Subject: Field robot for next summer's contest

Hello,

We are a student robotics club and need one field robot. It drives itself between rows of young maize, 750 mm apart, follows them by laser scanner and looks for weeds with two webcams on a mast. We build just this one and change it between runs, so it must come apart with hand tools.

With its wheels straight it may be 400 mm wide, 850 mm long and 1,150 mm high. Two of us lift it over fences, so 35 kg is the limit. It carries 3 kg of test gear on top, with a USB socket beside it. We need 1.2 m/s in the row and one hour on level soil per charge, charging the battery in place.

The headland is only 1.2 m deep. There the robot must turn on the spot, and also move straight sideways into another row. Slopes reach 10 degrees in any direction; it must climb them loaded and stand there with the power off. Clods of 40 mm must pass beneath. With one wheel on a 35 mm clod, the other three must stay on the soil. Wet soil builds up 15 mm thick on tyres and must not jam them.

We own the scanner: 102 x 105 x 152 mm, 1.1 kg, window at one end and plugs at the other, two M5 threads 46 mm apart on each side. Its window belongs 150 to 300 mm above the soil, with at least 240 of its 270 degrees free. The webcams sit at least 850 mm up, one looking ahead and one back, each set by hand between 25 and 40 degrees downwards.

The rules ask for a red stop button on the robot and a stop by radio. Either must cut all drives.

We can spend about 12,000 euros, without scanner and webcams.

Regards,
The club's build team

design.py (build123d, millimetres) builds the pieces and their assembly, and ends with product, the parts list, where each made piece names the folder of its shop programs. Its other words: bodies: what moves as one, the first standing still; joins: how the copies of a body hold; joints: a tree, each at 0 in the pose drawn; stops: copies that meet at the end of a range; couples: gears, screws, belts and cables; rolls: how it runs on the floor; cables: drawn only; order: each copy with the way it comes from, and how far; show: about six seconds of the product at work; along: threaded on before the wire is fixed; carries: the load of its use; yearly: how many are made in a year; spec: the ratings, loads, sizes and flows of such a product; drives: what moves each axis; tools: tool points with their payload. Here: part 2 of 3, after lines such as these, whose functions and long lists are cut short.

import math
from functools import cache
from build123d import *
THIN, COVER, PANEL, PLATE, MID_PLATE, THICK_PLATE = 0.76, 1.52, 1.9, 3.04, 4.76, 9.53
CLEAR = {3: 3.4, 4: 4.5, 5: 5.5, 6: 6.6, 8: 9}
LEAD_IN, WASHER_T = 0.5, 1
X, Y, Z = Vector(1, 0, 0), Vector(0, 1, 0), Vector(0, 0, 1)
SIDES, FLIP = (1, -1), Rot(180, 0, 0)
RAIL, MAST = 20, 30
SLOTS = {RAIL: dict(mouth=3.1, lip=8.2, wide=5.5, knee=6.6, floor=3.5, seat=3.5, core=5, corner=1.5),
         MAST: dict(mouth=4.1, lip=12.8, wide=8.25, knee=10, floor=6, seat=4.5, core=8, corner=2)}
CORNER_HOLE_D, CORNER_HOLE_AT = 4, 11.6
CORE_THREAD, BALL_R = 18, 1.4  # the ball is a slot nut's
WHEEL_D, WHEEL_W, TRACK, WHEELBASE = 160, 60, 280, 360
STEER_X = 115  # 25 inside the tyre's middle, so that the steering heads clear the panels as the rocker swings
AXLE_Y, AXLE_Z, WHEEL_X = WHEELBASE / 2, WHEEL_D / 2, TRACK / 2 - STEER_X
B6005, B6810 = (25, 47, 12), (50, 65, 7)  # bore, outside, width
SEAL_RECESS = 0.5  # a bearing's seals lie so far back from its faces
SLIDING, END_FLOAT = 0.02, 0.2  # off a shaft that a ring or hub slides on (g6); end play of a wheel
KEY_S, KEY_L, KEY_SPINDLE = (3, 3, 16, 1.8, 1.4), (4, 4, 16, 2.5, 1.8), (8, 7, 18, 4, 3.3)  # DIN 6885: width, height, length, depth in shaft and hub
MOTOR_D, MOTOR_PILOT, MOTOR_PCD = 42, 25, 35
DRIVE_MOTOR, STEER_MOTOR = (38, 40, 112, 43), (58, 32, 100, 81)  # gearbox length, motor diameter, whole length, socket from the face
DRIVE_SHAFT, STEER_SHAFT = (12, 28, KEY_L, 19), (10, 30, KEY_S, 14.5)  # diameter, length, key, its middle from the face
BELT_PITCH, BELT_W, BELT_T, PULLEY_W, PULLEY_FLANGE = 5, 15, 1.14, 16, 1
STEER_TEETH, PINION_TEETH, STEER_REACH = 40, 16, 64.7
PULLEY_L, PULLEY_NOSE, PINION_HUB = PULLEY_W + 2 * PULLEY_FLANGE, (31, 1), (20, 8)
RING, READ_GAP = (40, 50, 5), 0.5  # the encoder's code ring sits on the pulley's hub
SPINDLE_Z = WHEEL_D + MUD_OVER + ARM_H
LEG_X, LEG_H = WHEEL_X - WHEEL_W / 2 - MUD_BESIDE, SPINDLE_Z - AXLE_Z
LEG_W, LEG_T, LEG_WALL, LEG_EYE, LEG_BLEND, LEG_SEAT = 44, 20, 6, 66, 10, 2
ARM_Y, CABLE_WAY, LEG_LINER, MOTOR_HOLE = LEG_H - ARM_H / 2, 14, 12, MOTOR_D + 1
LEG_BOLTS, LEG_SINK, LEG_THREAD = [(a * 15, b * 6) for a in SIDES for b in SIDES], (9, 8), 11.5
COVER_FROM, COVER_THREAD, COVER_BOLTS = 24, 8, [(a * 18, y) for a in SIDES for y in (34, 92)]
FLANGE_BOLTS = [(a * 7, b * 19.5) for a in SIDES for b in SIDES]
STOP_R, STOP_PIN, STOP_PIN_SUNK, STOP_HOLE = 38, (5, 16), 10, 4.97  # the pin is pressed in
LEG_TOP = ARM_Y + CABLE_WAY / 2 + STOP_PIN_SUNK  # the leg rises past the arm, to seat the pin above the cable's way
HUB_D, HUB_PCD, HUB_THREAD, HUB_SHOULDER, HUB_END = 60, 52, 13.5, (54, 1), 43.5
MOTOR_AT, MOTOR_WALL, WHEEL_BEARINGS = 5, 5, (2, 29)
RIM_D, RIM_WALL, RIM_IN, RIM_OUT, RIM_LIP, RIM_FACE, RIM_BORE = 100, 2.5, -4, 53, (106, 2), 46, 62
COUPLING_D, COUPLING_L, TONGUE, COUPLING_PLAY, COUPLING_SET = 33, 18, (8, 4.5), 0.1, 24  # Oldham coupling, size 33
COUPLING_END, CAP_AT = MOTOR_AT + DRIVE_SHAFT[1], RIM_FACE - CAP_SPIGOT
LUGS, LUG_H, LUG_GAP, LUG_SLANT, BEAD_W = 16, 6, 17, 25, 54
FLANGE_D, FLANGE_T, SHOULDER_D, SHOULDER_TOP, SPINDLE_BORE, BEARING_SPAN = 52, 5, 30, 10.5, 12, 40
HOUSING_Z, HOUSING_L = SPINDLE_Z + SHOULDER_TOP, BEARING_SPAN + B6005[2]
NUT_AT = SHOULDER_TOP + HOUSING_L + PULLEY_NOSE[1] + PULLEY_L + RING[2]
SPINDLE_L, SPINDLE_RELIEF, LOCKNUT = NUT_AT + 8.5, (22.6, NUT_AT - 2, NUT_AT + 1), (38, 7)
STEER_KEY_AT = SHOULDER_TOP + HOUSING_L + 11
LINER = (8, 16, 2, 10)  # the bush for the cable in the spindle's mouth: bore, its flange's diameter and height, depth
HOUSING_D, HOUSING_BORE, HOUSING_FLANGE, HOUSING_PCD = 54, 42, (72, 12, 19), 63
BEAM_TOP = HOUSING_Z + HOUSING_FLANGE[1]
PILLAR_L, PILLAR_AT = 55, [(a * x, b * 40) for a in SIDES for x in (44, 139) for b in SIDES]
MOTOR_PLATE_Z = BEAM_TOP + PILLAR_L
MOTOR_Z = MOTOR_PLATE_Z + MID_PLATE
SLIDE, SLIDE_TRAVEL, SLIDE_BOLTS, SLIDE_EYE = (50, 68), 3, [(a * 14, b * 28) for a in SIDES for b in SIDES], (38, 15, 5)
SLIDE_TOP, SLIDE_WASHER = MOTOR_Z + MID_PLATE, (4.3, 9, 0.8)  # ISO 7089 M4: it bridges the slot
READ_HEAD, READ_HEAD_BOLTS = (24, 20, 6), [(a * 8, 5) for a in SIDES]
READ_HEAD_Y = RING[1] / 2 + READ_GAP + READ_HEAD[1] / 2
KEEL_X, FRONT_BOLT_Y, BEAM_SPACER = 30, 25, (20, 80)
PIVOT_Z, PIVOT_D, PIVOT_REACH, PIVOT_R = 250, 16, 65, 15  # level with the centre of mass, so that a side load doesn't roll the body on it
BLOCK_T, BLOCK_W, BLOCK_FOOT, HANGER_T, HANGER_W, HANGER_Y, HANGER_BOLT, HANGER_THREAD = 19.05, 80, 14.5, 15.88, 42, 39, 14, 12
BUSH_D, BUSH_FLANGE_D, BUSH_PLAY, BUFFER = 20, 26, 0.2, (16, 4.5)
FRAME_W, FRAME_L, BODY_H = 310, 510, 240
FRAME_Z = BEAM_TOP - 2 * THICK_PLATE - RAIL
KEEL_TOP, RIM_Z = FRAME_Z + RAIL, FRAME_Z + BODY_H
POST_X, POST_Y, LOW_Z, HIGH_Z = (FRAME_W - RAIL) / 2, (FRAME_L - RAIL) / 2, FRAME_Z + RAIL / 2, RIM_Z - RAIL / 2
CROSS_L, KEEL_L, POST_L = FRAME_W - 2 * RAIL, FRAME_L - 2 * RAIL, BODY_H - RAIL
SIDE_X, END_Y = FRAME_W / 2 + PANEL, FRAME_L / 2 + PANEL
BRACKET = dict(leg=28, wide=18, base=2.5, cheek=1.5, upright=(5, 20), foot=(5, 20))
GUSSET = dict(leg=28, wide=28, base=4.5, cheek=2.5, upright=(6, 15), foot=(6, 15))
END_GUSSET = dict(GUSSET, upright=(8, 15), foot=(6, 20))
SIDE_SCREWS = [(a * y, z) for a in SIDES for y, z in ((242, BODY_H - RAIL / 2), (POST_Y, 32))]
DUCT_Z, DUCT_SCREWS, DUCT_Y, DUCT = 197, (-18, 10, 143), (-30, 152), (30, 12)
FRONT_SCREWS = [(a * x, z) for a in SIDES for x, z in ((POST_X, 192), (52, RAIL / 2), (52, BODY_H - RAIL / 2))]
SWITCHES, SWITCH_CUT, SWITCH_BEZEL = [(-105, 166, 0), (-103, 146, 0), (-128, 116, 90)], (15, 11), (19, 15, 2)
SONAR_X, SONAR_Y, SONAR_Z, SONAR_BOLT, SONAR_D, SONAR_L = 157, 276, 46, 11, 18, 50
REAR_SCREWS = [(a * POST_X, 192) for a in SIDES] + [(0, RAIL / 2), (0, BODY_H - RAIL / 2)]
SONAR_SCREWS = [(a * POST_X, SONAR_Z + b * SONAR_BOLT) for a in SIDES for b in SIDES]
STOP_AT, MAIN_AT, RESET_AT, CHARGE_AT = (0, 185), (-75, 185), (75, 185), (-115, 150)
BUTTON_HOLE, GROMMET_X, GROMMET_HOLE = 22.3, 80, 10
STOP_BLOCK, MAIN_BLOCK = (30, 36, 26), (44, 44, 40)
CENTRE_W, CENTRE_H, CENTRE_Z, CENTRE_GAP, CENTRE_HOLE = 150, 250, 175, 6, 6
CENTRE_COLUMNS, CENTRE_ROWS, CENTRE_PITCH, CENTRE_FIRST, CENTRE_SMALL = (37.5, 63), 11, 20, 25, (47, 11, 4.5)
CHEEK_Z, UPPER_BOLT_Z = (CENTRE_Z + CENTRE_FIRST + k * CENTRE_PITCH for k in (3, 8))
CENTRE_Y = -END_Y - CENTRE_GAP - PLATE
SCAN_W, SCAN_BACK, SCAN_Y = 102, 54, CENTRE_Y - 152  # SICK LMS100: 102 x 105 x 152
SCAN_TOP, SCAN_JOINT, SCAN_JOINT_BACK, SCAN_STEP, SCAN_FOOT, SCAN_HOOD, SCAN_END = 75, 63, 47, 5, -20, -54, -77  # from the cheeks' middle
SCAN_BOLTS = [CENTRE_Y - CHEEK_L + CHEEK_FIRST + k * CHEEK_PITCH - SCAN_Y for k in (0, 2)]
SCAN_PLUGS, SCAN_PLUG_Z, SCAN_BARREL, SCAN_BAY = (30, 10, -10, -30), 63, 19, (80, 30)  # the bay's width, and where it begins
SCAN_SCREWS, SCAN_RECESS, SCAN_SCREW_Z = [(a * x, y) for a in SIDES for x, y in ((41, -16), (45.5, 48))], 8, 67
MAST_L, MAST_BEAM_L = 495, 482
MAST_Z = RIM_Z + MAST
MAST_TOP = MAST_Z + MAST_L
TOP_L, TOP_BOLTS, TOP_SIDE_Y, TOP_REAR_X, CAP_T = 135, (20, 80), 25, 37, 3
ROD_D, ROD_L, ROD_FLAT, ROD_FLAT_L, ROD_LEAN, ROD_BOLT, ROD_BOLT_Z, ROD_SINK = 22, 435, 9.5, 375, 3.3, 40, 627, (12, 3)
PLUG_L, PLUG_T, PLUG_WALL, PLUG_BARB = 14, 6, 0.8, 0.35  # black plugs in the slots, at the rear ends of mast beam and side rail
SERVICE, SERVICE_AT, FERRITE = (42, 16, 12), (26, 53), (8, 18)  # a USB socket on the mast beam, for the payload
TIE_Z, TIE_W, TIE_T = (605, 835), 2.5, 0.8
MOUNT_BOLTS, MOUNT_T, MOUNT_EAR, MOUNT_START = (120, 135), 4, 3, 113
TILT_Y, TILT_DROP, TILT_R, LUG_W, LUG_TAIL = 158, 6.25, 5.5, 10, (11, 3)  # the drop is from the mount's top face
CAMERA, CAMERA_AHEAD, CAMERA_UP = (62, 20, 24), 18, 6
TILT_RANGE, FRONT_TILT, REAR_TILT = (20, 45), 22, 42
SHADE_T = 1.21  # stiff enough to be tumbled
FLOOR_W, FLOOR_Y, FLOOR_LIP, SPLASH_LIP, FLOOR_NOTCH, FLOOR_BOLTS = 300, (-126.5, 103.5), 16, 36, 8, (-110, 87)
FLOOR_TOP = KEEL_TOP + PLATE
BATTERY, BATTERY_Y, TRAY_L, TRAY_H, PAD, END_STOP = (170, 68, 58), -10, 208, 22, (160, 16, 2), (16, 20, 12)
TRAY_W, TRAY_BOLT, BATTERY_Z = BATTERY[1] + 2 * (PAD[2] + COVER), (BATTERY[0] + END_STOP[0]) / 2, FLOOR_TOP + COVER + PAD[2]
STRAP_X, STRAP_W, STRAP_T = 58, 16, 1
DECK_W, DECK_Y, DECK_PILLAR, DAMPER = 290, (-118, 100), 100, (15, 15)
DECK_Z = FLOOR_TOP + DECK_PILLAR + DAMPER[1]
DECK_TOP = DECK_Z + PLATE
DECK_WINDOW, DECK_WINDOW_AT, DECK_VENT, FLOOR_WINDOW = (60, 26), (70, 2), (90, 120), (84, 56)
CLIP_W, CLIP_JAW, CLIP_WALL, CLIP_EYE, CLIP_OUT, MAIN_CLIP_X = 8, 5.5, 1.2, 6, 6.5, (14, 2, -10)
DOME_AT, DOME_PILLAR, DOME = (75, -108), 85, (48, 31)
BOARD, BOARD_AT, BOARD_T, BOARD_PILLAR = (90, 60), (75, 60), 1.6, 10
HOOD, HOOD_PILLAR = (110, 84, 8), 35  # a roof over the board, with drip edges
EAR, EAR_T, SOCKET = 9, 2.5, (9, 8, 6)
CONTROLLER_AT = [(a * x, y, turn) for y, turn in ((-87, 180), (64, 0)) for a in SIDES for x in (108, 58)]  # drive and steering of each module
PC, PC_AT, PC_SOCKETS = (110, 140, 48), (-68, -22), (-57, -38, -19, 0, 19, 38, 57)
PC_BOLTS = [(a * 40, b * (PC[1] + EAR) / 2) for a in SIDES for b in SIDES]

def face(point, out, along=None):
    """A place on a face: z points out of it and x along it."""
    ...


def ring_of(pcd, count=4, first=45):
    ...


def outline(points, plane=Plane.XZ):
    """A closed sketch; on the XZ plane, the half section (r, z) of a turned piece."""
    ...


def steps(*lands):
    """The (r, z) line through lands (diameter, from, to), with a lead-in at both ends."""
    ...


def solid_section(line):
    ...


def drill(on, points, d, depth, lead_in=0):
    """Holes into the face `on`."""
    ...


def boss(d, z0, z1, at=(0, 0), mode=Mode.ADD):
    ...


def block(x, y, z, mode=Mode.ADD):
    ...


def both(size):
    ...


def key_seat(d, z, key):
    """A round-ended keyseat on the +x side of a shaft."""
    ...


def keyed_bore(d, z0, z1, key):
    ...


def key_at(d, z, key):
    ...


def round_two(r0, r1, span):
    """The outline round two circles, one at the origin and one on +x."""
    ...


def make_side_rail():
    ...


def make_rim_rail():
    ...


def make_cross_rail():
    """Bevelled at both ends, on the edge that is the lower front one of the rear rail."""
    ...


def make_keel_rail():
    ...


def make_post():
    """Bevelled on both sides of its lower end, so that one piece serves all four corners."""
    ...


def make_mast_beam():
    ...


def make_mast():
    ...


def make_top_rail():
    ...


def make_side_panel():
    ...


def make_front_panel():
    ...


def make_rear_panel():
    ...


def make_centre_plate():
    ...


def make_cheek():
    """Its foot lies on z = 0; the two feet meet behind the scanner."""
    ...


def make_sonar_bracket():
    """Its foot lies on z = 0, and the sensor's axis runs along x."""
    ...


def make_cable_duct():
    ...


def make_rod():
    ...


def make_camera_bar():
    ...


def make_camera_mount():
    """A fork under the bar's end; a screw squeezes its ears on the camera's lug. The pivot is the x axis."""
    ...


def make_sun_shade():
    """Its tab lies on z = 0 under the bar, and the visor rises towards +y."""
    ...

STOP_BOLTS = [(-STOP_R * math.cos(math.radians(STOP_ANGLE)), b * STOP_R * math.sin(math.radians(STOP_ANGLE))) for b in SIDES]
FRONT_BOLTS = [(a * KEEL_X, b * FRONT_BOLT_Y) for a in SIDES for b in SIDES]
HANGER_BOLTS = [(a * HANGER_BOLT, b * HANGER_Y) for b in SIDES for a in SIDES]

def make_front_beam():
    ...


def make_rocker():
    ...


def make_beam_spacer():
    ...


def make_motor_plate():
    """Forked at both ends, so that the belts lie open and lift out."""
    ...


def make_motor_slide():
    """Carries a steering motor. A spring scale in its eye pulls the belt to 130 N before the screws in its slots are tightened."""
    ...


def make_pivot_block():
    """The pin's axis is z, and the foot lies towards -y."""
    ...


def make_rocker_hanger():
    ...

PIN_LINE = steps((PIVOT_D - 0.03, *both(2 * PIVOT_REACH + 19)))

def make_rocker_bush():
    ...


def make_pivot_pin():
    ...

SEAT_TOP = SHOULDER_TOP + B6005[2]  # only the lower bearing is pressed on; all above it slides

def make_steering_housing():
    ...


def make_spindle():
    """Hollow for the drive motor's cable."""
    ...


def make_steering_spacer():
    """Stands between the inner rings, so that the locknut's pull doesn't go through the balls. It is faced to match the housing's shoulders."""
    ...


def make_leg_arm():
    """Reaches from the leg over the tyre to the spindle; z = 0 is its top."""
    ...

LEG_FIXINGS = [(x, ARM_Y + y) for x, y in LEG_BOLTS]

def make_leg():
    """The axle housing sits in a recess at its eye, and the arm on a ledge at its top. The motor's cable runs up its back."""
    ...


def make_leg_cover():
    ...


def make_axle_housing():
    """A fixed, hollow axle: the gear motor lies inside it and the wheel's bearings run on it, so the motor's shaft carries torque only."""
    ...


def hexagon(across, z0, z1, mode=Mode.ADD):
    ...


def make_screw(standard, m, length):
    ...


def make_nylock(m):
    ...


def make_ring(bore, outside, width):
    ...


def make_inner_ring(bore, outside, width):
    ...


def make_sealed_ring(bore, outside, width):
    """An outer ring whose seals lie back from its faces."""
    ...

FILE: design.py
def make_coupling_hub():
    with BuildPart() as hub:
        boss(COUPLING_D, COUPLING_END - COUPLING_L, COUPLING_END + TONGUE[1])
        for a in SIDES:
            block(sorted((a * TONGUE[0] / 2, a * COUPLING_D)), both(COUPLING_D), (COUPLING_END, COUPLING_END + TONGUE[1]), Mode.SUBTRACT)
        keyed_bore(DRIVE_SHAFT[0], MOTOR_AT, CAP_AT, KEY_L)
        drill(face((0, COUPLING_D / 2, COUPLING_SET), Y), [(0, 0)], 4, COUPLING_D / 2)
    return hub.part


def make_coupling_disc():
    """Floats on two crossed tongues, and so takes up any offset between the motor's shaft and the wheel."""
    low, high, slot = COUPLING_END + COUPLING_PLAY, CAP_AT - COUPLING_PLAY, both(TONGUE[0] + 0.04)
    with BuildPart() as disc:
        boss(COUPLING_D, low, high)
        block(slot, both(COUPLING_D), (low, low + TONGUE[1]), Mode.SUBTRACT)
        block(both(COUPLING_D), slot, (high - TONGUE[1], high), Mode.SUBTRACT)
    return disc.part


def make_cable_bush():
    """Its bore is bell-mouthed, so that the cable can turn in it without chafing."""
    bore, flange_d, flange, deep = LINER
    r = SPINDLE_BORE / 2 + 0.04
    with BuildPart() as bush:
        revolve(outline([(bore / 2, -deep), (r - LEAD_IN, -deep), (r, LEAD_IN - deep), (r, 0), (flange_d / 2, 0), (flange_d / 2, flange), (bore / 2, flange)]), Axis.Z)
        fillet(bush.edges().group_by(Axis.Z)[-1].sort_by(SortBy.RADIUS)[0], flange)
    return bush.part


def make_leg_bush():
    """Lines the hole where the cable bends down into the leg."""
    long = LEG_WALL - LEG_SEAT
    with BuildPart() as bush:
        revolve(outline(steps((CABLE_WAY + 0.08, 0, long)) + [(LEG_LINER / 2, long), (LEG_LINER / 2, 0)]), Axis.Z)
        fillet(bush.edges().filter_by(GeomType.CIRCLE).group_by(SortBy.RADIUS)[0], LEAD_IN)
    return bush.part


def make_dowel():
    with BuildPart() as pin:
        revolve(solid_section(steps((STOP_PIN[0], 0, STOP_PIN[1]))), Axis.Z)
    return pin.part


def make_key(key):
    with BuildPart() as part:
        with BuildSketch():
            SlotOverall(key[2], key[0])
        extrude(amount=key[1])
    return part.part


def slot_nut_thread(size):
    return -0.3, SLOTS[size]["floor"] + 1.2 - size / 2


def make_slot_nut(size, m):
    """The profile's face is z = 0, and its slot runs along x. A sprung ball presses on the slot's floor, so the nut stays where it is set."""
    s, (top, bottom) = SLOTS[size], slot_nut_thread(size)
    lip, knee = s["lip"] - size / 2, s["knee"] - size / 2
    half = [(s["wide"] - 0.4 - knee + bottom, bottom), (s["wide"] - 0.4, knee), (s["wide"] - 0.4, lip), (s["mouth"] - 0.15, lip), (s["mouth"] - 0.15, top)]
    with BuildPart() as nut:
        extrude(outline(half + [(-y, z) for y, z in half[::-1]], Plane.YZ), size / 4 + 1, both=True)
        with Locations((m / 2 + 1.8, 0, s["floor"] + BALL_R - size / 2)):
            Sphere(BALL_R)
        boss(m, bottom, top, mode=Mode.SUBTRACT)
    return nut.part


def make_gusset(leg, wide, base, cheek, upright, foot):
    """Its foot lies on z = 0 towards +x, its upright on x = 0."""
    with BuildPart() as gusset:
        extrude(outline([(0, 0), (leg, 0), (leg, base), (base, leg), (0, leg)]), wide / 2, both=True)
        block((base, leg), both(wide - 2 * cheek), (base, leg), Mode.SUBTRACT)
        drill(Pos(0, 0, base), [(foot[1], 0)], CLEAR[foot[0]], base)
        drill(face((base, 0, upright[1]), X), [(0, 0)], CLEAR[upright[0]], base)
    return gusset.part


def make_end_cap():
    with BuildPart() as cap:
        with BuildSketch():
            RectangleRounded(MAST, MAST, SLOTS[MAST]["corner"])
        extrude(amount=CAP_T)
        chamfer(cap.edges().group_by(Axis.Z)[-1], 1)
        for a in SIDES:
            boss(CORNER_HOLE_D + 0.08, -8, 0, (a * CORNER_HOLE_AT, a * CORNER_HOLE_AT))
    return cap.part


def make_slot_plug():
    """The profile's face is z = 0, and its slot runs along x. Its two legs hook behind the slot's lips."""
    mouth, lip = SLOTS[MAST]["mouth"], SLOTS[MAST]["lip"] - MAST / 2
    half = [(mouth, 0), (mouth, lip), (mouth + PLUG_BARB, lip), (mouth - PLUG_BARB, -PLUG_T), (mouth - PLUG_WALL, -PLUG_T), (mouth - PLUG_WALL, -PLUG_WALL)]
    with BuildPart() as plug:
        extrude(outline(half + [(-y, z) for y, z in half[::-1]], Plane.YZ), PLUG_L / 2, both=True)
    return plug.part


def make_service_socket():
    """With the stub of its lead and a ferrite on it, along +x."""
    long, wide, high = SERVICE
    with BuildPart() as plug:
        block(both(long), both(wide), (0, high))
        fillet(plug.edges().group_by(Axis.X)[-1], 5)
        block((-long / 2, 9 - long / 2), both(12.5), (high / 2 - 2.5, high / 2 + 2.5), Mode.SUBTRACT)
        with Locations(face((long / 2, 0, high / 2), X)):
            Cylinder(2, FERRITE[1], align=(Align.CENTER, Align.CENTER, Align.MIN))
            with Locations((0, 0, FERRITE[1])):
                Cylinder(FERRITE[0] / 2, FERRITE[1])
    return plug.part


def make_pillar(m, length, stud):
    with BuildPart() as pillar:
        hexagon({3: 5.5, 5: 8}[m], 0, length)
        boss(m, -stud, 0)
        drill(Pos(0, 0, length), [(0, 0)], m, 2 * m + 1)
    return pillar.part


def make_damper():
    with BuildPart() as damper:
        boss(DAMPER[0], 0, DAMPER[1])
        boss(5, -8, 0)
        drill(Pos(0, 0, DAMPER[1]), [(0, 0)], 5, 7)
    return damper.part


def make_buffer():
    with BuildPart() as buffer:
        revolve(solid_section([(2.5, -5.5), (2.5, 0), (BUFFER[0] / 2, 0), (BUFFER[0] / 2 - 1, BUFFER[1])]), Axis.Z)
    return buffer.part


def make_end_stop():
    d, high, stud = END_STOP
    with BuildPart() as stop:
        revolve(solid_section([(2, -stud), (2, 0), (d / 2, 0), (d / 2, high - 2), (d / 2 - 2, high)]), Axis.Z)
    return stop.part


def make_pad():
    with BuildPart() as pad:
        block(both(PAD[0]), both(PAD[1]), (0, PAD[2]))
    return pad.part


def make_locknut():
    with BuildPart() as nut:
        revolve(outline([(B6005[0] / 2, 0), (16, 0), (LOCKNUT[0] / 2, 1.5), (LOCKNUT[0] / 2, LOCKNUT[1]), (B6005[0] / 2, LOCKNUT[1])]), Axis.Z)
        with PolarLocations(LOCKNUT[0] / 2, 4):
            Box(4, 5, 2 * LOCKNUT[1], mode=Mode.SUBTRACT)
    return nut.part


def make_v_ring(seat, high, lip):
    """Stretched over its seat; its lip presses on the face at z = high."""
    r = seat / 2 - 0.5
    with BuildPart() as ring:
        revolve(outline([(r, 0), (r + 4, 0), (r + 4, 2.5), (r + lip, high), (r + lip, high + 0.6), (r + lip - 1, high + 0.6), (r, 3.5)]), Axis.Z)
    return ring.part


def pulley_d(teeth):
    return teeth * BELT_PITCH / math.pi - BELT_T


def toothed(teeth, z, flange_on_top):
    """The teeth and the one flange of an HTD pulley, upward from z. The two pulleys of a belt have theirs on opposite sides."""
    d = pulley_d(teeth)
    with BuildSketch(Plane.XY.offset(z)) as rim:
        Circle(d / 2)
        with PolarLocations(d / 2 - 0.55, teeth, 180 / teeth):
            Circle(1.6, mode=Mode.SUBTRACT)
    extrude(rim.sketch, PULLEY_L)
    at = z + (PULLEY_L - PULLEY_FLANGE) * flange_on_top
    boss(d + 4.5, at, at + PULLEY_FLANGE)


def make_pulley():
    """Its nose, on z = 0, bears on the upper bearing's inner ring, and its hub centres the code ring."""
    nose_d, nose = PULLEY_NOSE
    with BuildPart() as pulley:
        toothed(STEER_TEETH, nose, False)
        boss(nose_d, 0, nose)
        boss(RING[0] - 0.03, nose + PULLEY_L, nose + PULLEY_L + RING[2])
        keyed_bore(B6005[0], 0, nose + PULLEY_L + RING[2], KEY_SPINDLE)
    return pulley.part


def make_pinion():
    """Its hub hangs below, so that the belt runs close to the gearbox's bearing."""
    hub_d, hub = PINION_HUB
    with BuildPart() as pinion:
        toothed(PINION_TEETH, 0, True)
        boss(hub_d, -hub, 0)
        keyed_bore(STEER_SHAFT[0], -hub, PULLEY_L, KEY_S)
        drill(face((0, hub_d / 2, -hub / 2), Y), [(0, 0)], 4, hub_d / 2)
    return pinion.part


def make_belt(first, second, span):  # its back only, without teeth
    r0, r1 = pulley_d(first) / 2, pulley_d(second) / 2
    with BuildPart() as belt:
        extrude(round_two(r0 + BELT_T, r1 + BELT_T, span), BELT_W / 2, both=True)
        extrude(round_two(r0, r1, span), BELT_W / 2, both=True, mode=Mode.SUBTRACT)
    return belt.part


def make_tyre():  # tread and foam insert as one solid
    r, bead, half = WHEEL_D / 2, RIM_D / 2, WHEEL_W / 2
    with BuildPart() as tyre:
        with BuildSketch(Plane.XZ):
            with BuildLine():
                Polyline((bead + 8, half), (bead, BEAD_W / 2), (bead, -BEAD_W / 2), (bead + 8, -half))
                Line((bead + 8, half), (r - 10, half))
                Line((bead + 8, -half), (r - 10, -half))
                RadiusArc((r - 10, half), (r, half - 10), 10)
                RadiusArc((r, 10 - half), (r - 10, -half), 10)
                Line((r, half - 10), (r, 10 - half))
            make_face()
        revolve(axis=Axis.Z)
        for a in SIDES:  # staggered chevron grooves
            with PolarLocations(r, LUGS, 90 / LUGS * a), Locations(Pos(0, 0, a * (half / 2 + 4)) * Rot(a * LUG_SLANT, 0, 0)):
                Box(2 * LUG_H, LUG_GAP, half + 2, mode=Mode.SUBTRACT)
    return tyre.part


def make_motor_case(gearbox, motor_d, length, socket_at, shaft_d):
    """Its face is z = 0, its shaft points down, and its socket towards +y."""
    with BuildPart() as case:
        revolve(outline([(shaft_d / 2 + 0.05, -2), (MOTOR_PILOT / 2, -2), (MOTOR_PILOT / 2, 0), (MOTOR_D / 2, 0), (MOTOR_D / 2, gearbox), (motor_d / 2, gearbox),
                         (motor_d / 2, length - 12), (motor_d / 2 - 2, length - 12), (motor_d / 2 - 2, length), (0, length), (0, 12), (shaft_d / 2 + 0.05, 12)]), Axis.Z)
        block(both(12), (0, motor_d / 2 + 6), (socket_at - 5, socket_at + 5))
        drill(face((0, 0, 0), -Z), ring_of(MOTOR_PCD), 4, 9)
    return case.part


def make_motor_shaft(d, length, key, key_from_face):
    with BuildPart() as output:
        revolve(solid_section(steps((d - SLIDING, -length, 12))), Axis.Z)
        key_seat(d, -key_from_face, key)
    return output.part


def make_read_head():
    with BuildPart() as head:
        block(both(READ_HEAD[0]), both(READ_HEAD[1]), (0, READ_HEAD[2]))
        drill(Pos(0, 0, READ_HEAD[2]), READ_HEAD_BOLTS, 3.1, READ_HEAD[2])
    return head.part


# ================================================================ sensors and switches
def scanner_plan(z, inset=0):
    with BuildSketch(Plane.XY.offset(z)) as plan:
        Circle(SCAN_W / 2 - inset)
        with Locations((0, (SCAN_BACK - inset) / 2)):
            Rectangle(SCAN_W - 2 * inset, SCAN_BACK - inset)
        fillet(plan.vertices().group_by(Axis.Y)[-1], 3)
    return plan.sketch


def scanner_joint(z):
    """The room between height z and the sloping joint of housing and connector cap."""
    return outline([(-SCAN_W, z), (SCAN_W, z), (SCAN_W, SCAN_JOINT_BACK), (SCAN_BACK, SCAN_JOINT_BACK), (0, SCAN_JOINT), (-SCAN_W, SCAN_JOINT)], Plane.YZ)


def scanner_display():
    with BuildSketch(Plane.XZ.offset(SCAN_W / 2 - 7)) as pad:
        with BuildLine():
            Polyline((-16, 33), (-18, 8), (18, 8), (16, 33))
            ThreePointArc((16, 33), (0, 38), (-16, 33))
        make_face()
    return pad.sketch


def make_scanner_housing():
    with BuildPart() as housing:
        extrude(scanner_plan(SCAN_FOOT), SCAN_JOINT - SCAN_FOOT)
        extrude(scanner_joint(SCAN_TOP), SCAN_W, both=True, mode=Mode.SUBTRACT)
        r = SCAN_W / 2  # the round front steps in above the hood, and its lower edge is broken
        revolve(outline([(r + 1, SCAN_STEP + 1), (r - 1.2, SCAN_STEP - 1), (r - 1.5, SCAN_FOOT + 2), (r - 3.5, SCAN_FOOT), (r + 1, SCAN_FOOT)], Plane.XZ.rotated((0, 0, 190))), Axis.Z, 160, mode=Mode.SUBTRACT)
        extrude(scanner_display(), 10, dir=-Y, mode=Mode.SUBTRACT)
        for a in SIDES:
            drill(face((a * SCAN_W / 2, 0, 0), a * X, Y), [(y, 0) for y in SCAN_BOLTS], 5, 9)
    return housing.part


def make_scanner_display():
    with BuildPart() as display:
        extrude(scanner_display(), 10, dir=-Y)
        boss(SCAN_W - 1, SCAN_FOOT, SCAN_TOP, mode=Mode.INTERSECT)
        front = face((0, -SCAN_W / 2, 0), -Y)
        drill(front, [(x, 15) for x in (-10.5, 0, 10.5)] + [(x, 26) for x in (-10.5, 10.5)], 6, 3.5)
        block(both(7), (-SCAN_W / 2, 2 - SCAN_W / 2), (22, 33), Mode.SUBTRACT)
    return display.part


def make_scanner_cap():
    with BuildPart() as cap:
        extrude(scanner_plan(SCAN_JOINT_BACK), SCAN_TOP - SCAN_JOINT_BACK)
        extrude(outline([(-SCAN_W / 2 - 1, SCAN_JOINT + 7), (-5, SCAN_JOINT + 8), (SCAN_BACK - 12, SCAN_TOP), (-SCAN_W / 2 - 1, SCAN_TOP)], Plane.YZ), SCAN_W, both=True, mode=Mode.SUBTRACT)
        drill(Pos(0, 0, SCAN_TOP), SCAN_SCREWS, SCAN_RECESS, SCAN_TOP - SCAN_SCREW_Z)
        block(both(SCAN_BAY[0]), (SCAN_BAY[1], SCAN_BACK), (SCAN_PLUG_Z + 3, SCAN_TOP), Mode.SUBTRACT)
        for k, x in enumerate(SCAN_PLUGS):  # four barrels lie in the bay; the first takes the plug
            with Locations(face((x, SCAN_BAY[1], SCAN_PLUG_Z), Y)):
                Cylinder(SCAN_BARREL / 2, SCAN_BACK - SCAN_BAY[1], align=(Align.CENTER, Align.CENTER, Align.MIN))
                if k:
                    Cylinder(7, SCAN_BACK - SCAN_BAY[1] + 14, align=(Align.CENTER, Align.CENTER, Align.MIN))
        extrude(scanner_joint(SCAN_FOOT), SCAN_W, both=True, mode=Mode.SUBTRACT)
    return cap.part


def make_scanner_screw_head():
    with BuildPart() as head:
        revolve(solid_section([(3, 0), (3, 2), (2.3, 2.8)]), Axis.Z)
        hexagon(2.5, 1, 2.8, Mode.SUBTRACT)
    return head.part


def make_scanner_plug():
    with BuildPart() as plug:
        revolve(solid_section([(7.5, 0), (7.5, 12), (6.5, 12), (6.5, 30), (5, 44)]), Axis.Z)
    return plug.part


def make_scanner_hood():
    with BuildPart() as hood:
        revolve(solid_section([(36, SCAN_END), (39, SCAN_END + 2), (46, SCAN_HOOD - 4), (46, SCAN_HOOD - 1), (45, SCAN_HOOD), (44, SCAN_HOOD), (43, SCAN_HOOD - 2),
                               (41, SCAN_HOOD - 2), (31, SCAN_FOOT)]), Axis.Z)
    return hood.part


def make_camera():
    """The pivot is the x axis, and the lens looks along +y."""
    wide, deep, high = CAMERA
    front = CAMERA_AHEAD + deep / 2
    with BuildPart() as camera:
        with BuildSketch(Plane.XZ.offset(-front)):
            with Locations((0, CAMERA_UP)):
                SlotOverall(wide, high)
        extrude(amount=deep)
        fillet(camera.edges().group_by(Axis.Y)[0], 9)
        fillet(camera.edges().group_by(Axis.Y)[-1], 2)
        with BuildSketch(Plane.YZ):
            with Locations((CAMERA_AHEAD / 2 - 2.5, 0)):
                SlotOverall(CAMERA_AHEAD + 5, 10)
            Rectangle(*LUG_TAIL, rotation=sum(TILT_RANGE) / 2, align=(Align.MAX, Align.CENTER))
        extrude(amount=LUG_W / 2, both=True)
        drill(face((LUG_W / 2, 0, 0), X), [(0, 0)], 4.1, LUG_W)
        drill(face((18, front, CAMERA_UP), Y), [(0, 0)], 10, 3, 2)
    return camera.part


def rod_y(z):
    return (z - ROD_BOLT_Z) * math.tan(math.radians(ROD_LEAN))


def make_tie(z):
    """A cable tie round mast and rod at the height z."""
    # without its head
    corner = SLOTS[MAST]["corner"]
    rounds = [((a * (MAST / 2 - corner), b * (MAST / 2 - corner)), corner) for a, b in ((1, -1), (1, 1), (-1, 1), (-1, -1))]
    rod = ((-MAST / 2 - ROD_FLAT, rod_y(z)), ROD_D / 2 + 0.08)
    rounds = rounds[:2] + rounds[2:3] * (rod[0][1] + rod[1] < MAST / 2) + [rod] + rounds[3:]

    def loop(grow):
        runs = []
        for (p, r), (q, s) in zip(rounds, rounds[1:] + rounds[:1]):
            p, q = Vector(p), Vector(q)
            out = (q - p).normalized().rotate(Axis.Z, -math.degrees(math.acos((r - s) / (q - p).length)))
            runs.append((p + out * (r + grow), q + out * (s + grow)))
        with BuildSketch() as sketch:
            with BuildLine():
                for (a, b), (c, _) in zip(runs, runs[1:] + runs[:1]):
                    Line(a, b)
                    TangentArc(b, c, tangent=b - a)
            make_face()
        return sketch.sketch

    with BuildPart() as tie:
        extrude(loop(TIE_T), TIE_W / 2, both=True)
        extrude(loop(0), TIE_W / 2, both=True, mode=Mode.SUBTRACT)
    return tie.part


def make_switch_body():
    """The panel's face is z = 0; two barbs catch behind it."""
    wide, high = SWITCH_CUT
    with BuildPart() as switch:
        block(both(SWITCH_BEZEL[0]), both(SWITCH_BEZEL[1]), (0, SWITCH_BEZEL[2]))
        block(both(wide), both(high), (-13, 0))
        extrude(outline([(a * (wide / 2 + x), z) for a, order in ((1, 1), (-1, -1)) for x, z in ((0.5, -PANEL), (0, -6))[::order]]), 2.5, both=True)
        block(both(wide - 3), both(high - 2), (-3, SWITCH_BEZEL[2]), Mode.SUBTRACT)
    return switch.part


def make_switch_rocker():
    wide, high = SWITCH_CUT[0] - 3, SWITCH_CUT[1] - 2
    with BuildPart() as rocker:
        extrude(outline([(-wide / 2, -3), (wide / 2, -3), (wide / 2, 3), (0, 3.5), (-wide / 2, 6.5)]), high / 2, both=True)
    return rocker.part


def make_panel_head(line):
    """The outer part of a 22 mm panel switch, with its threaded neck."""
    with BuildPart() as head:
        revolve(solid_section([(11, -PANEL - 10), (11, 0), (14.5, 0), *line]), Axis.Z)
    return head.part


def make_contact_block(wide, high, deep):
    with BuildPart() as contacts:
        block(both(wide), both(high), (-PANEL - deep, -PANEL))
        boss(22, -PANEL - 10, -PANEL, mode=Mode.SUBTRACT)
    return contacts.part


def make_sonar():
    with BuildPart() as sonar:
        revolve(solid_section([(6, -SONAR_L), (SONAR_D / 2, 4 - SONAR_L), (SONAR_D / 2, -1.5), (SONAR_D / 2 - 1.5, 0)]), Axis.Z)
    return sonar.part


def make_sonar_nut():
    with BuildPart() as nut:
        hexagon(24, 0, 4)
        boss(SONAR_D, 0, 4, mode=Mode.SUBTRACT)
    return nut.part


def make_grommet():
    r = GROMMET_HOLE / 2
    with BuildPart() as grommet:
        revolve(outline([(2.5, -1.5), (r + 1.2, -1.5), (r + 1.2, 0), (r, 0), (r, PANEL), (r + 1.2, PANEL), (r + 1.2, PANEL + 1.5), (2.5, PANEL + 1.5)]), Axis.Z)
    return grommet.part


def make_deck_grommet():
    with BuildPart() as grommet:
        for grow, z0, z1, mode in ((2.4, -1.5, 0, Mode.ADD), (0, 0, PLATE, Mode.ADD), (2.4, PLATE, PLATE + 1.5, Mode.ADD), (-4, -1.5, PLATE + 1.5, Mode.SUBTRACT)):
            with BuildSketch(Plane.XY.offset(z0)):
                SlotOverall(DECK_WINDOW[0] + grow, DECK_WINDOW[1] + grow)
            extrude(amount=z1 - z0, mode=mode)
    return grommet.part


def make_edge_clip():
    """Its jaws grip a sheet that lies on z = 0 and ends at y = 0; its eye holds a cable."""
    with BuildPart() as clip:
        block(both(CLIP_W), (-CLIP_JAW, CLIP_OUT), (-CLIP_WALL, PLATE + CLIP_WALL))
        boss(CLIP_EYE + 2 * CLIP_WALL, -CLIP_WALL, PLATE + CLIP_WALL, (0, CLIP_OUT))
        boss(CLIP_EYE, -CLIP_WALL, PLATE + CLIP_WALL, (0, CLIP_OUT), Mode.SUBTRACT)
        block(both(CLIP_W), (-CLIP_JAW, 0), (0, PLATE), Mode.SUBTRACT)
    return clip.part


def make_dome():
    r, high = DOME[0] / 2, DOME[1]
    with BuildPart() as dome:
        with BuildSketch(Plane.XZ):
            with BuildLine():
                Polyline((0, high), (0, -8), (2.5, -8), (2.5, 0), (r - 5, 0))
                TangentArc((r, high - r), (r - 5, 0), tangent=-Y)
                RadiusArc((0, high), (r, high - r), r)
            make_face()
        revolve(axis=Axis.Z)
    return dome.part


def make_unit(wide, long, high, sockets):  # the room that such a unit takes, with its ears and sockets
    with BuildPart() as unit:
        block(both(wide), both(long + 2 * EAR), (0, EAR_T))
        block(both(wide), both(long), (0, high))
        for x, y in sockets:
            with Locations((x, y, high + SOCKET[2] / 2)):
                Box(*SOCKET)
        drill(Pos(0, 0, EAR_T), [(0, b * (long + EAR) / 2) for b in SIDES], CLEAR[3], EAR_T)
    return unit.part


def make_computer():
    wide, long, high = PC
    with BuildPart() as pc:
        block(both(wide), both(long + 2 * EAR), (0, EAR_T))
        block(both(wide), both(long), (0, high))
        with Locations((0, 0, high)), GridLocations(10, 0, 10, 1):
            Box(6, long, 16, mode=Mode.SUBTRACT)
        for y in PC_SOCKETS:
            block((wide / 2, wide / 2 + 6), (y - 7, y + 7), (26, 38))
        drill(Pos(0, 0, EAR_T), PC_BOLTS, CLEAR[3], EAR_T)
    return pc.part


def make_battery():
    with BuildPart() as battery:
        block(both(BATTERY[0]), both(BATTERY[1]), (0, BATTERY[2]))
        fillet(battery.edges().filter_by(Axis.X), 4)
        block((-BATTERY[0] / 2 - 10, -BATTERY[0] / 2), both(20), (36, 46))
    return battery.part


def make_strap():  # without its lap
    low, high = -PLATE, BATTERY_Z + BATTERY[2] - FLOOR_TOP
    with BuildPart() as strap:
        with BuildSketch(Plane.YZ):
            with Locations((0, (low + high) / 2)):
                RectangleRounded(TRAY_W + 2 * STRAP_T, high - low + 2 * STRAP_T, STRAP_T + 0.5)
                RectangleRounded(TRAY_W, high - low, 0.5, mode=Mode.SUBTRACT)
        extrude(amount=STRAP_W / 2, both=True)
    return strap.part


# ================================================================ places
# Modules: front left, front right, rear left, rear right; each one's +x points outboard
CORNERS = [(a, b) for b in (-1, 1) for a in SIDES]
MODULES = [Pos(a * STEER_X, b * AXLE_Y) * Rot(0, 0, 90 - 90 * a) for a, b in CORNERS]
AXLES = [Pos(0, -AXLE_Y), Pos(0, AXLE_Y) * Rot(0, 0, 180)]
ON_AXLE = face((0, 0, AXLE_Z), X, Z)
ON_SPINDLE, ON_LEG, ON_MOTOR = Pos(0, 0, SPINDLE_Z), face((LEG_X, 0, AXLE_Z), X, Y), face((MOTOR_AT, 0, AXLE_Z), -X, -Y)
ON_OUTPUT, ON_PULLEY, ON_SLIDE = ON_AXLE * Pos(0, 0, MOTOR_AT) * FLIP, Pos(0, 0, HOUSING_Z + HOUSING_L), Pos(-STEER_REACH, 0, MOTOR_Z)
PINION_Z, COVER_AT = HOUSING_Z + HOUSING_L + PULLEY_NOSE[1], -LEG_T - COVER
ON_PINION, ON_STEER_SHAFT = Pos(-STEER_REACH, 0, PINION_Z), Pos(-STEER_REACH, 0, SLIDE_TOP)
AXLE_BEARINGS = [ON_AXLE * Pos(0, 0, x) for x in WHEEL_BEARINGS]
STEER_BEARINGS = [Pos(0, 0, HOUSING_Z + z) for z in (0, BEARING_SPAN)]
TYRES = [module * ON_AXLE * Pos(0, 0, WHEEL_X) * Rot(90 - 90 * a, 0, 0) for module, (a, _) in zip(MODULES, CORNERS)]  # all chevrons point forward at the top
FACING_IN = [Rot(0, 0, 90 + 90 * b) for _, b in CORNERS]
STEER_CASES = [Pos(a * (STEER_X - STEER_REACH), b * AXLE_Y, SLIDE_TOP) * turn for (a, b), turn in zip(CORNERS, FACING_IN)]
READ_HEADS = [Pos(a * STEER_X, b * (AXLE_Y - READ_HEAD_Y), MOTOR_Z) * turn for (a, b), turn in zip(CORNERS, FACING_IN)]
BLOCK_Y = [AXLE_Y + b * PIVOT_REACH for b in (-1, 1)]

SIDE_PANELS = [face((x, 0, FRAME_Z), X, Y) for x in (FRAME_W / 2, -SIDE_X)]
DUCT_BOLTS = [face((SIDE_X, y, FRAME_Z + DUCT_Z), X) for y in DUCT_SCREWS]
FRONT, REAR = face((0, -FRAME_L / 2, FRAME_Z), -Y), face((0, END_Y, FRAME_Z), -Y)
BUTTONS = [face((x, END_Y, FRAME_Z + z), Y) for x, z in (STOP_AT, MAIN_AT, RESET_AT, CHARGE_AT)]
SONAR_FEET = [face((0, END_Y, FRAME_Z + SONAR_Z), Y, a * X) for a in SIDES]
SONARS = [face((a * SONAR_X, SONAR_Y, FRAME_Z + SONAR_Z), a * X, Z) for a in SIDES]
SONAR_OUT = 18
SCANNER = Pos(0, SCAN_Y, CHEEK_Z)
CENTRE_BOLTS = [face((a * CENTRE_COLUMNS[0], -END_Y, z), -Y) for z in (UPPER_BOLT_Z, CHEEK_Z) for a in SIDES]
BEAM_END = MAST_BEAM_L - END_Y
TOP_RAILS = [face((POST_X, TOP_SIDE_Y, RIM_Z + MAST / 2), Y, Z)] + [face((a * TOP_REAR_X, POST_Y, RIM_Z + MAST / 2), a * X, Z) for a in SIDES]
END_CAPS = [rail * FLIP for rail in TOP_RAILS] + [rail * Pos(0, 0, TOP_L) for rail in TOP_RAILS[1:]]
SLOT_PLUGS = [face((x + MAST / 2, end - PLUG_L / 2 - 5, RIM_Z + MAST / 2), X) for x, end in ((0, BEAM_END), (POST_X, TOP_SIDE_Y + TOP_L))]
GUSSETS = [face((-MAST / 2, -POST_Y, RIM_Z), Z, -X)] + [face((0, b * MAST / 2, MAST_Z), Z, b * Y) for b in (-1, 1)]
END_GUSSETS = [face((0, BEAM_END, RIM_Z), Z, Y), face((POST_X, TOP_SIDE_Y + TOP_L, RIM_Z), Z, Y)]
BRACKETS = [face(at, -Z, way) for a, b in CORNERS for at, way in (((a * POST_X, b * KEEL_L / 2, RIM_Z - RAIL), -b * Y), ((a * CROSS_L / 2, b * POST_Y, RIM_Z - RAIL), -a * X))]
ROD = Pos(-MAST / 2 - ROD_FLAT, 0, ROD_BOLT_Z) * Rot(-ROD_LEAN, 0, 0) * Pos(0, 0, -ROD_BOLT)
BAR_ENDS = [Pos(0, 0, MAST_TOP) * Rot(0, 0, turn) for turn in (180, 0)]
PIVOTS = [BAR_ENDS[0] * Pos(0, TILT_Y, -SHADE_T - TILT_DROP), BAR_ENDS[1] * Pos(0, TILT_Y, -TILT_DROP)]
CAMERAS = [pivot * Rot(-tilt, 0, 0) for pivot, tilt in zip(PIVOTS, (FRONT_TILT, REAR_TILT))]
BOARD_Z = DECK_TOP + BOARD_PILLAR
HOOD_TOP = BOARD_Z + BOARD_T + HOOD_PILLAR + THIN
CLIPS = [Pos(x, DECK_Y[y > 0], DECK_Z) * Rot(0, 0, turn) for x, y, turn in CONTROLLER_AT] + [Pos(x, DECK_Y[1], DECK_Z) for x in MAIN_CLIP_X]
PADS = [Pos(0, BATTERY_Y + b * BATTERY[1] / 4, FLOOR_TOP + COVER) for b in SIDES] + [face((0, BATTERY_Y + b * (TRAY_W / 2 - COVER), FLOOR_TOP + TRAY_H - PAD[1] / 2), -b * Y) for b in SIDES]


def foot_of(place, gusset):
    return place * Pos(gusset["foot"][1], 0)


def upright_of(place, gusset):
    return place * face((0, 0, gusset["upright"][1]), X, Z)


def post_at(x, y):
    return f"Post-{CORNERS.index((math.copysign(1, x), math.copysign(1, y))) + 1}"


def end_panel_screw(x, z, b):
    """The rail behind a screw of the front (b = -1) or rear panel, and the screw's place on it."""
    rail = post_at(x, b) if abs(x) == POST_X else f"{'Cross rail' if z < RAIL else 'Rim rail'}-{(b + 3) // 2}"
    return rail, face((x, b * FRAME_L / 2, FRAME_Z + z), b * Y, Z if abs(x) == POST_X else X)

# Every screw that goes into a slot nut: the profile, and the place on its face with x along the slot
SLOT_SCREWS = {
    "Bracket screw": [pair for k, place in enumerate(BRACKETS) for pair in (
        (f"Rim rail-{k // 4 + 1}" if k % 2 else f"Side rail-{k // 2 % 2 + 1}", foot_of(place, BRACKET)), (f"Post-{k // 2 + 1}", upright_of(place, BRACKET)))],
    "Panel screw": [(f"Side rail-{k + 1}" if z > POST_L else post_at(a, y), face((a * FRAME_W / 2, y, FRAME_Z + z), a * X, Y if z > POST_L else Z)) for k, a in enumerate(SIDES) for y, z in SIDE_SCREWS]
    + [end_panel_screw(x, z, -1) for x, z in FRONT_SCREWS] + [end_panel_screw(x, z, 1) for x, z in REAR_SCREWS],
    "Sonar screw": [end_panel_screw(x, z, 1) for x, z in SONAR_SCREWS],
    "Beam screw": [(f"Keel rail-{1 + (x < 0)}", face((x, y - AXLE_Y, KEEL_TOP), Z, Y)) for x, y in FRONT_BOLTS],
    "Floor screw": [(f"Keel rail-{k + 1}", face((a * KEEL_X, y, KEEL_TOP), Z, Y)) for k, a in enumerate(SIDES) for y in FLOOR_BOLTS],
    "Rocker buffer": [(f"Keel rail-{k + 1}", face((a * KEEL_X, AXLE_Y, KEEL_TOP), Z, Y)) for k, a in enumerate(SIDES)],
    "Block screw": [(f"Keel rail-{k + 1}", face((a * KEEL_X, BLOCK_Y[0], KEEL_TOP), Z, Y)) for k, a in enumerate(SIDES)]
    + [("Cross rail-2", face((a * KEEL_X, BLOCK_Y[1], KEEL_TOP), Z, X)) for a in SIDES],
    "Foot screw": [("Rim rail-1", foot_of(GUSSETS[0], GUSSET)), ("Rim rail-2", foot_of(END_GUSSETS[0], END_GUSSET) * Rot(0, 0, 90)), ("Side rail-1", foot_of(END_GUSSETS[1], END_GUSSET))],
    "Top screw": [("Rim rail-2" if k else "Side rail-1", rail * face((-MAST / 2, 0, z), X, Z)) for k, rail in enumerate(TOP_RAILS) for z in TOP_BOLTS]}
MAST_SCREWS = {
    "Gusset screw": [("Mast beam-1", upright_of(GUSSETS[0], GUSSET) * Rot(0, 0, 90))] + [pair for place in GUSSETS[1:] for pair in (("Mast beam-1", foot_of(place, GUSSET)), ("Mast-1", upright_of(place, GUSSET)))],
    "Rod screw": [("Mast-1", face((-MAST / 2, 0, ROD_BOLT_Z), -X, Z))]}
RAIL_NUTS, MAST_NUTS = ([pair for pairs in table.values() for pair in pairs] for table in (SLOT_SCREWS, MAST_SCREWS))


def over_slots(name, grip):
    return [place * Pos(0, 0, grip) for _, place in {**SLOT_SCREWS, **MAST_SCREWS}[name]]


def each_module(*places):
    return [module * place for module in MODULES for place in places]


def spread(on, points, z=0):
    return [on * Pos(x, y, z) for x, y in points]


def copies(piece, places):
    return [Part(piece.wrapped.Moved(place.wrapped)) for place in places]


def cap(m, length):
    return make_screw("ISO4762", m, length)


def button(m, length):
    return make_screw("ISO7380", m, length)


def grub(m, length):
    return make_screw("ISO4026", m, length)


if __name__ == "__main__":
    core_seat = SLOTS[RAIL]["seat"]
    assembly = Compound(children=[
        *copies(make_cross_rail(), [face((-CROSS_L / 2, b * POST_Y, LOW_Z), X, b * Y) for b in (-1, 1)]),  # Cross rail
        *copies(make_keel_rail(), [face((a * KEEL_X, -KEEL_L / 2, LOW_Z), Y) for a in SIDES]),  # Keel rail
        *copies(make_post(), [face((a * POST_X, b * POST_Y, FRAME_Z), Z, a * X) for a, b in CORNERS]),  # Post
        *copies(make_side_rail(), [face((a * POST_X, -FRAME_L / 2, HIGH_Z), Y) for a in SIDES]),  # Side rail
        *copies(make_rim_rail(), [face((-CROSS_L / 2, b * POST_Y, HIGH_Z), X) for b in (-1, 1)]),  # Rim rail
        *copies(cap(5, 25), [face((a * KEEL_X, b * (POST_Y + core_seat), LOW_Z), b * Y) for a, b in CORNERS]),  # Keel screw
        *copies(cap(5, 25), [face((a * (POST_X + core_seat), b * POST_Y, LOW_Z), a * X) for a, b in CORNERS]),  # Post screw
        *copies(make_gusset(**BRACKET), BRACKETS),  # Corner bracket
        *copies(button(5, 8), over_slots("Bracket screw", BRACKET["base"])),  # Bracket screw
        *copies(make_slot_nut(RAIL, 5), [place for _, place in RAIL_NUTS]),  # Rail nut
        *copies(make_slot_nut(MAST, 6), [place for _, place in MAST_NUTS]),  # Mast nut

        *copies(make_side_panel(), SIDE_PANELS),  # Side panel
        FRONT * make_front_panel(),  # Front panel-1
        REAR * make_rear_panel(),  # Rear panel-1
        *copies(button(5, 8), over_slots("Panel screw", PANEL + WASHER_T)),  # Panel screw
        *copies(make_ring(5.3, 10, WASHER_T), over_slots("Panel screw", PANEL) + over_slots("Sonar screw", 2 * PANEL)),  # Panel washer
        face((FRAME_W / 2, 0, FRAME_Z + DUCT_Z), -X, Y) * make_cable_duct(),  # Cable duct-1
        *copies(button(3, 8), DUCT_BOLTS),  # Duct screw
        *copies(make_nylock(3), [place * Pos(0, 0, -PANEL - COVER) * FLIP for place in DUCT_BOLTS]),  # Duct nut
        *copies(make_switch_body(), [FRONT * Pos(x, z, PANEL) * Rot(0, 0, turn) for x, z, turn in SWITCHES]),  # Switch body
        *copies(make_switch_rocker(), [FRONT * Pos(x, z, PANEL) * Rot(0, 0, turn) for x, z, turn in SWITCHES]),  # Switch rocker
        BUTTONS[0] * make_panel_head([(14.5, 10), (10, 10), (10, 18), (20, 20), (20, 27), (12, 31)]),  # Stop button-1
        BUTTONS[0] * make_contact_block(*STOP_BLOCK),  # Stop contacts-1
        BUTTONS[1] * make_panel_head([(14.5, 8), (11, 9), (10, 24)]),  # Main switch-1
        BUTTONS[1] * make_contact_block(*MAIN_BLOCK),  # Main contacts-1
        BUTTONS[2] * make_panel_head([(14.5, 9), (11, 9), (11, 11), (9.5, 12)]),  # Reset button-1
        BUTTONS[2] * make_contact_block(*STOP_BLOCK),  # Reset contacts-1
        BUTTONS[3] * make_panel_head([(14.5, 3), (13, 3), (13, 14), (11, 16)]),  # Charging socket-1
        BUTTONS[3] * make_contact_block(*STOP_BLOCK),  # Charging terminals-1
        *copies(make_sonar_bracket(), SONAR_FEET),  # Sonar bracket
        *copies(button(5, 10), over_slots("Sonar screw", 2 * PANEL + WASHER_T)),  # Sonar screw
        *copies(make_sonar(), [place * Pos(0, 0, SONAR_OUT) for place in SONARS]),  # Sonar
        *copies(make_sonar_nut(), [place * Pos(0, 0, z) for place in SONARS for z in (-4, PANEL)]),  # Sonar nut
        *copies(make_grommet(), spread(REAR, [(a * GROMMET_X, SONAR_Z) for a in SIDES])),  # Grommet

        face((0, CENTRE_Y + PLATE, CENTRE_Z), -Y) * make_centre_plate(),  # Centre plate-1
        *copies(make_ring(5.3, 12, CENTRE_GAP), CENTRE_BOLTS),  # Plate spacer
        *copies(cap(5, 20), [place * Pos(0, 0, CENTRE_GAP + PLATE) for place in CENTRE_BOLTS[:2]]),  # Plate bolt
        *copies(cap(5, 25), [place * Pos(0, 0, CENTRE_GAP + 2 * PLATE) for place in CENTRE_BOLTS[2:]]),  # Cheek bolt
        *copies(make_nylock(5), [place * Pos(0, 0, -PANEL) * FLIP for place in CENTRE_BOLTS]),  # Plate nut
        *copies(make_cheek(), [face((0, CENTRE_Y, CHEEK_Z), -Y, a * X) for a in SIDES]),  # Cheek
        SCANNER * make_scanner_housing(),  # Scanner housing-1
        SCANNER * make_scanner_cap(),  # Scanner cap-1
        SCANNER * make_scanner_hood(),  # Scanner hood-1
        SCANNER * make_scanner_display(),  # Scanner display-1
        SCANNER * face((SCAN_PLUGS[0], SCAN_BACK, SCAN_PLUG_Z), Y) * make_scanner_plug(),  # Scanner plug-1
        *copies(make_scanner_screw_head(), spread(SCANNER, SCAN_SCREWS, SCAN_SCREW_Z)),  # Scanner cap screw
        *copies(button(5, 10), [SCANNER * face((a * (SCAN_W / 2 + PLATE), y, 0), a * X) for a in SIDES for y in SCAN_BOLTS]),  # Scanner screw

        face((0, -END_Y, RIM_Z + MAST / 2), Y) * make_mast_beam(),  # Mast beam-1
        Pos(0, 0, MAST_Z) * make_mast(),  # Mast-1
        *copies(make_top_rail(), TOP_RAILS),  # Top rail
        *copies(make_end_cap(), END_CAPS),  # End cap
        *copies(make_slot_plug(), SLOT_PLUGS),  # Slot plug
        Pos(*SERVICE_AT, MAST_Z) * make_service_socket(),  # Service socket-1
        *copies(make_gusset(**GUSSET), GUSSETS),  # Gusset
        *copies(make_gusset(**END_GUSSET), END_GUSSETS),  # End gusset
        *copies(button(6, 12), over_slots("Gusset screw", GUSSET["base"])),  # Gusset screw
        *copies(button(5, 10), over_slots("Foot screw", GUSSET["base"])),  # Foot screw
        *copies(cap(5, 25), over_slots("Top screw", MAST / 2 + SLOTS[MAST]["seat"])),  # Top screw
        *copies(button(8, 20), [upright_of(place, END_GUSSET) * Pos(0, 0, GUSSET["base"]) for place in END_GUSSETS] + [Pos(0, 0, MAST_TOP + MID_PLATE)]),  # Core screw
        ROD * make_rod(),  # Rod-1
        *copies(button(6, 25), over_slots("Rod screw", ROD_FLAT + ROD_D / 2 - ROD_SINK[1])),  # Rod screw
        Pos(0, 0, TIE_Z[0]) * make_tie(TIE_Z[0]),  # Lower tie-1
        Pos(0, 0, TIE_Z[1]) * make_tie(TIE_Z[1]),  # Upper tie-1
        Pos(0, 0, MAST_TOP) * make_camera_bar(),  # Camera bar-1
        BAR_ENDS[0] * Pos(0, 0, -SHADE_T) * make_sun_shade(),  # Sun shade-1
        *copies(make_camera_mount(), PIVOTS),  # Camera mount
        *copies(button(4, 16), [end * Pos(0, y, MID_PLATE) for end in BAR_ENDS for y in MOUNT_BOLTS]),  # Mount screw
        *copies(make_nylock(4), [pivot * Pos(0, y - TILT_Y, TILT_DROP - MOUNT_T) * FLIP for pivot in PIVOTS for y in MOUNT_BOLTS]),  # Mount nut
        *copies(make_camera(), CAMERAS),  # Camera
        *copies(button(4, 22), [pivot * face((-LUG_W / 2 - MOUNT_EAR, 0, 0), -X) for pivot in PIVOTS]),  # Tilt screw
        *copies(make_nylock(4), [pivot * face((LUG_W / 2 + MOUNT_EAR, 0, 0), X) for pivot in PIVOTS]),  # Tilt nut

        AXLES[0] * Pos(0, 0, BEAM_TOP - THICK_PLATE) * make_front_beam(),  # Front beam-1
        AXLES[1] * Pos(0, 0, BEAM_TOP - THICK_PLATE) * make_rocker(),  # Rocker-1
        *copies(make_beam_spacer(), [Pos(a * KEEL_X, -AXLE_Y, KEEL_TOP) for a in SIDES]),  # Beam spacer
        *copies(cap(5, 25), over_slots("Beam screw", 2 * THICK_PLATE)),  # Beam screw
        *copies(make_pivot_block(), [face((0, y + BLOCK_T / 2, PIVOT_Z), -Y) for y in BLOCK_Y]),  # Pivot block
        *copies(cap(5, 20), over_slots("Block screw", BLOCK_FOOT)),  # Block screw
        *copies(grub(6, 8), [Pos(0, y, PIVOT_Z + PIN_LINE[1][0] + 8) for y in BLOCK_Y]),  # Pin screw
        face((0, AXLE_Y, PIVOT_Z), Y) * make_pivot_pin(),  # Pivot pin-1
        *copies(make_rocker_hanger(), [face((0, AXLE_Y + b * (HANGER_Y - HANGER_T / 2), PIVOT_Z), b * Y, -b * X) for b in (-1, 1)]),  # Rocker hanger
        *copies(make_rocker_bush(), [face((0, AXLE_Y + b * (HANGER_Y + HANGER_T / 2), PIVOT_Z), -b * Y) for b in (-1, 1)]),  # Rocker bush
        *copies(cap(5, 20), [place * FLIP for place in spread(AXLES[1], HANGER_BOLTS, BEAM_TOP - THICK_PLATE)]),  # Hanger screw
        *copies(make_buffer(), over_slots("Rocker buffer", 0)),  # Rocker buffer
        *copies(make_pillar(5, PILLAR_L, 8), [place for axle in AXLES for place in spread(axle, PILLAR_AT, BEAM_TOP)]),  # Motor pillar
        *copies(make_motor_plate(), [axle * Pos(0, 0, MOTOR_PLATE_Z) for axle in AXLES]),  # Motor plate
        *copies(button(5, 12), [place for axle in AXLES for place in spread(axle, PILLAR_AT, MOTOR_Z)]),  # Pillar screw

        *copies(make_steering_housing(), each_module(Pos(0, 0, HOUSING_Z))),  # Steering housing
        *copies(cap(4, 16), each_module(*spread(Pos(), ring_of(HOUSING_PCD), HOUSING_Z + HOUSING_FLANGE[2]))),  # Housing screw
        *copies(cap(5, 8), each_module(*[place * FLIP for place in spread(Pos(), STOP_BOLTS, BEAM_TOP - THICK_PLATE)])),  # Steering stop
        *copies(make_sealed_ring(*B6005), each_module(*STEER_BEARINGS)),  # Steering bearing outer
        *copies(make_inner_ring(*B6005), each_module(*STEER_BEARINGS)),  # Steering bearing inner
        *copies(make_spindle(), each_module(ON_SPINDLE)),  # Spindle
        *copies(make_screw("ISO10642", 4, 12), each_module(*spread(ON_SPINDLE, FLANGE_BOLTS, FLANGE_T))),  # Flange screw
        *copies(make_v_ring(SHOULDER_D, SHOULDER_TOP - FLANGE_T + SEAL_RECESS, 4.5), each_module(ON_SPINDLE * Pos(0, 0, FLANGE_T))),  # V-ring
        *copies(make_steering_spacer(), each_module(ON_SPINDLE * Pos(0, 0, SEAT_TOP))),  # Steering spacer
        *copies(make_key(KEY_SPINDLE), each_module(ON_SPINDLE * key_at(B6005[0], STEER_KEY_AT, KEY_SPINDLE))),  # Spindle key
        *copies(make_pulley(), each_module(ON_PULLEY)),  # Steering pulley
        *copies(make_ring(*RING), each_module(ON_SPINDLE * Pos(0, 0, NUT_AT - RING[2]))),  # Encoder ring
        *copies(make_locknut(), each_module(ON_SPINDLE * Pos(0, 0, NUT_AT))),  # Locknut
        *copies(make_cable_bush(), each_module(ON_SPINDLE * Pos(0, 0, SPINDLE_L))),  # Cable bush
        *copies(make_read_head(), READ_HEADS),  # Encoder head
        *copies(button(3, 10), [place for head in READ_HEADS for place in spread(head, READ_HEAD_BOLTS, READ_HEAD[2])]),  # Encoder screw
        *copies(make_motor_case(*STEER_MOTOR, STEER_SHAFT[0]), STEER_CASES),  # Steering motor
        *copies(make_motor_shaft(*STEER_SHAFT), each_module(ON_STEER_SHAFT)),  # Steering motor shaft
        *copies(make_screw("ISO10642", 4, 12), each_module(*[place * FLIP for place in spread(ON_SLIDE, ring_of(MOTOR_PCD))])),  # Steering motor screw
        *copies(make_motor_slide(), each_module(ON_SLIDE)),  # Motor slide
        *copies(make_ring(*SLIDE_WASHER), each_module(*spread(ON_SLIDE, SLIDE_BOLTS, MID_PLATE))),  # Slide washer
        *copies(cap(4, 12), each_module(*spread(ON_SLIDE, SLIDE_BOLTS, MID_PLATE + SLIDE_WASHER[2]))),  # Slide screw
        *copies(make_key(KEY_S), each_module(ON_STEER_SHAFT * key_at(STEER_SHAFT[0], -STEER_SHAFT[3], KEY_S))),  # Small key
        *copies(make_pinion(), each_module(ON_PINION)),  # Steering pinion
        *copies(grub(4, 5), each_module(ON_PINION * face((0, STEER_SHAFT[0] / 2 + 5, -PINION_HUB[1] / 2), Y))),  # Pinion screw
        *copies(make_belt(STEER_TEETH, PINION_TEETH, STEER_REACH), each_module(Pos(0, 0, PINION_Z + PULLEY_L / 2) * Rot(0, 0, 180))),  # Steering belt

        *copies(make_leg_arm(), each_module(ON_SPINDLE)),  # Leg arm
        *copies(make_leg(), each_module(ON_LEG)),  # Leg
        *copies(cap(5, 20), each_module(*[place * FLIP for place in spread(ON_LEG, LEG_FIXINGS, LEG_SINK[1] - LEG_T)])),  # Leg screw
        *copies(make_dowel(), each_module(Pos(-STOP_R, 0, AXLE_Z + LEG_TOP - STOP_PIN_SUNK))),  # Stop pin
        *copies(make_leg_bush(), each_module(ON_LEG * Pos(0, ARM_Y, -LEG_WALL))),  # Leg bush
        *copies(make_leg_cover(), each_module(ON_LEG * Pos(0, 0, COVER_AT))),  # Leg cover
        *copies(button(3, 8), each_module(*[place * FLIP for place in spread(ON_LEG, COVER_BOLTS, COVER_AT)])),  # Cover screw
        *copies(make_axle_housing(), each_module(ON_AXLE)),  # Axle housing
        *copies(cap(4, 30), each_module(*[place * FLIP for place in spread(ON_LEG, ring_of(HUB_PCD), -LEG_T)])),  # Axle screw
        *copies(make_motor_case(*DRIVE_MOTOR, DRIVE_SHAFT[0]), each_module(ON_MOTOR)),  # Drive motor
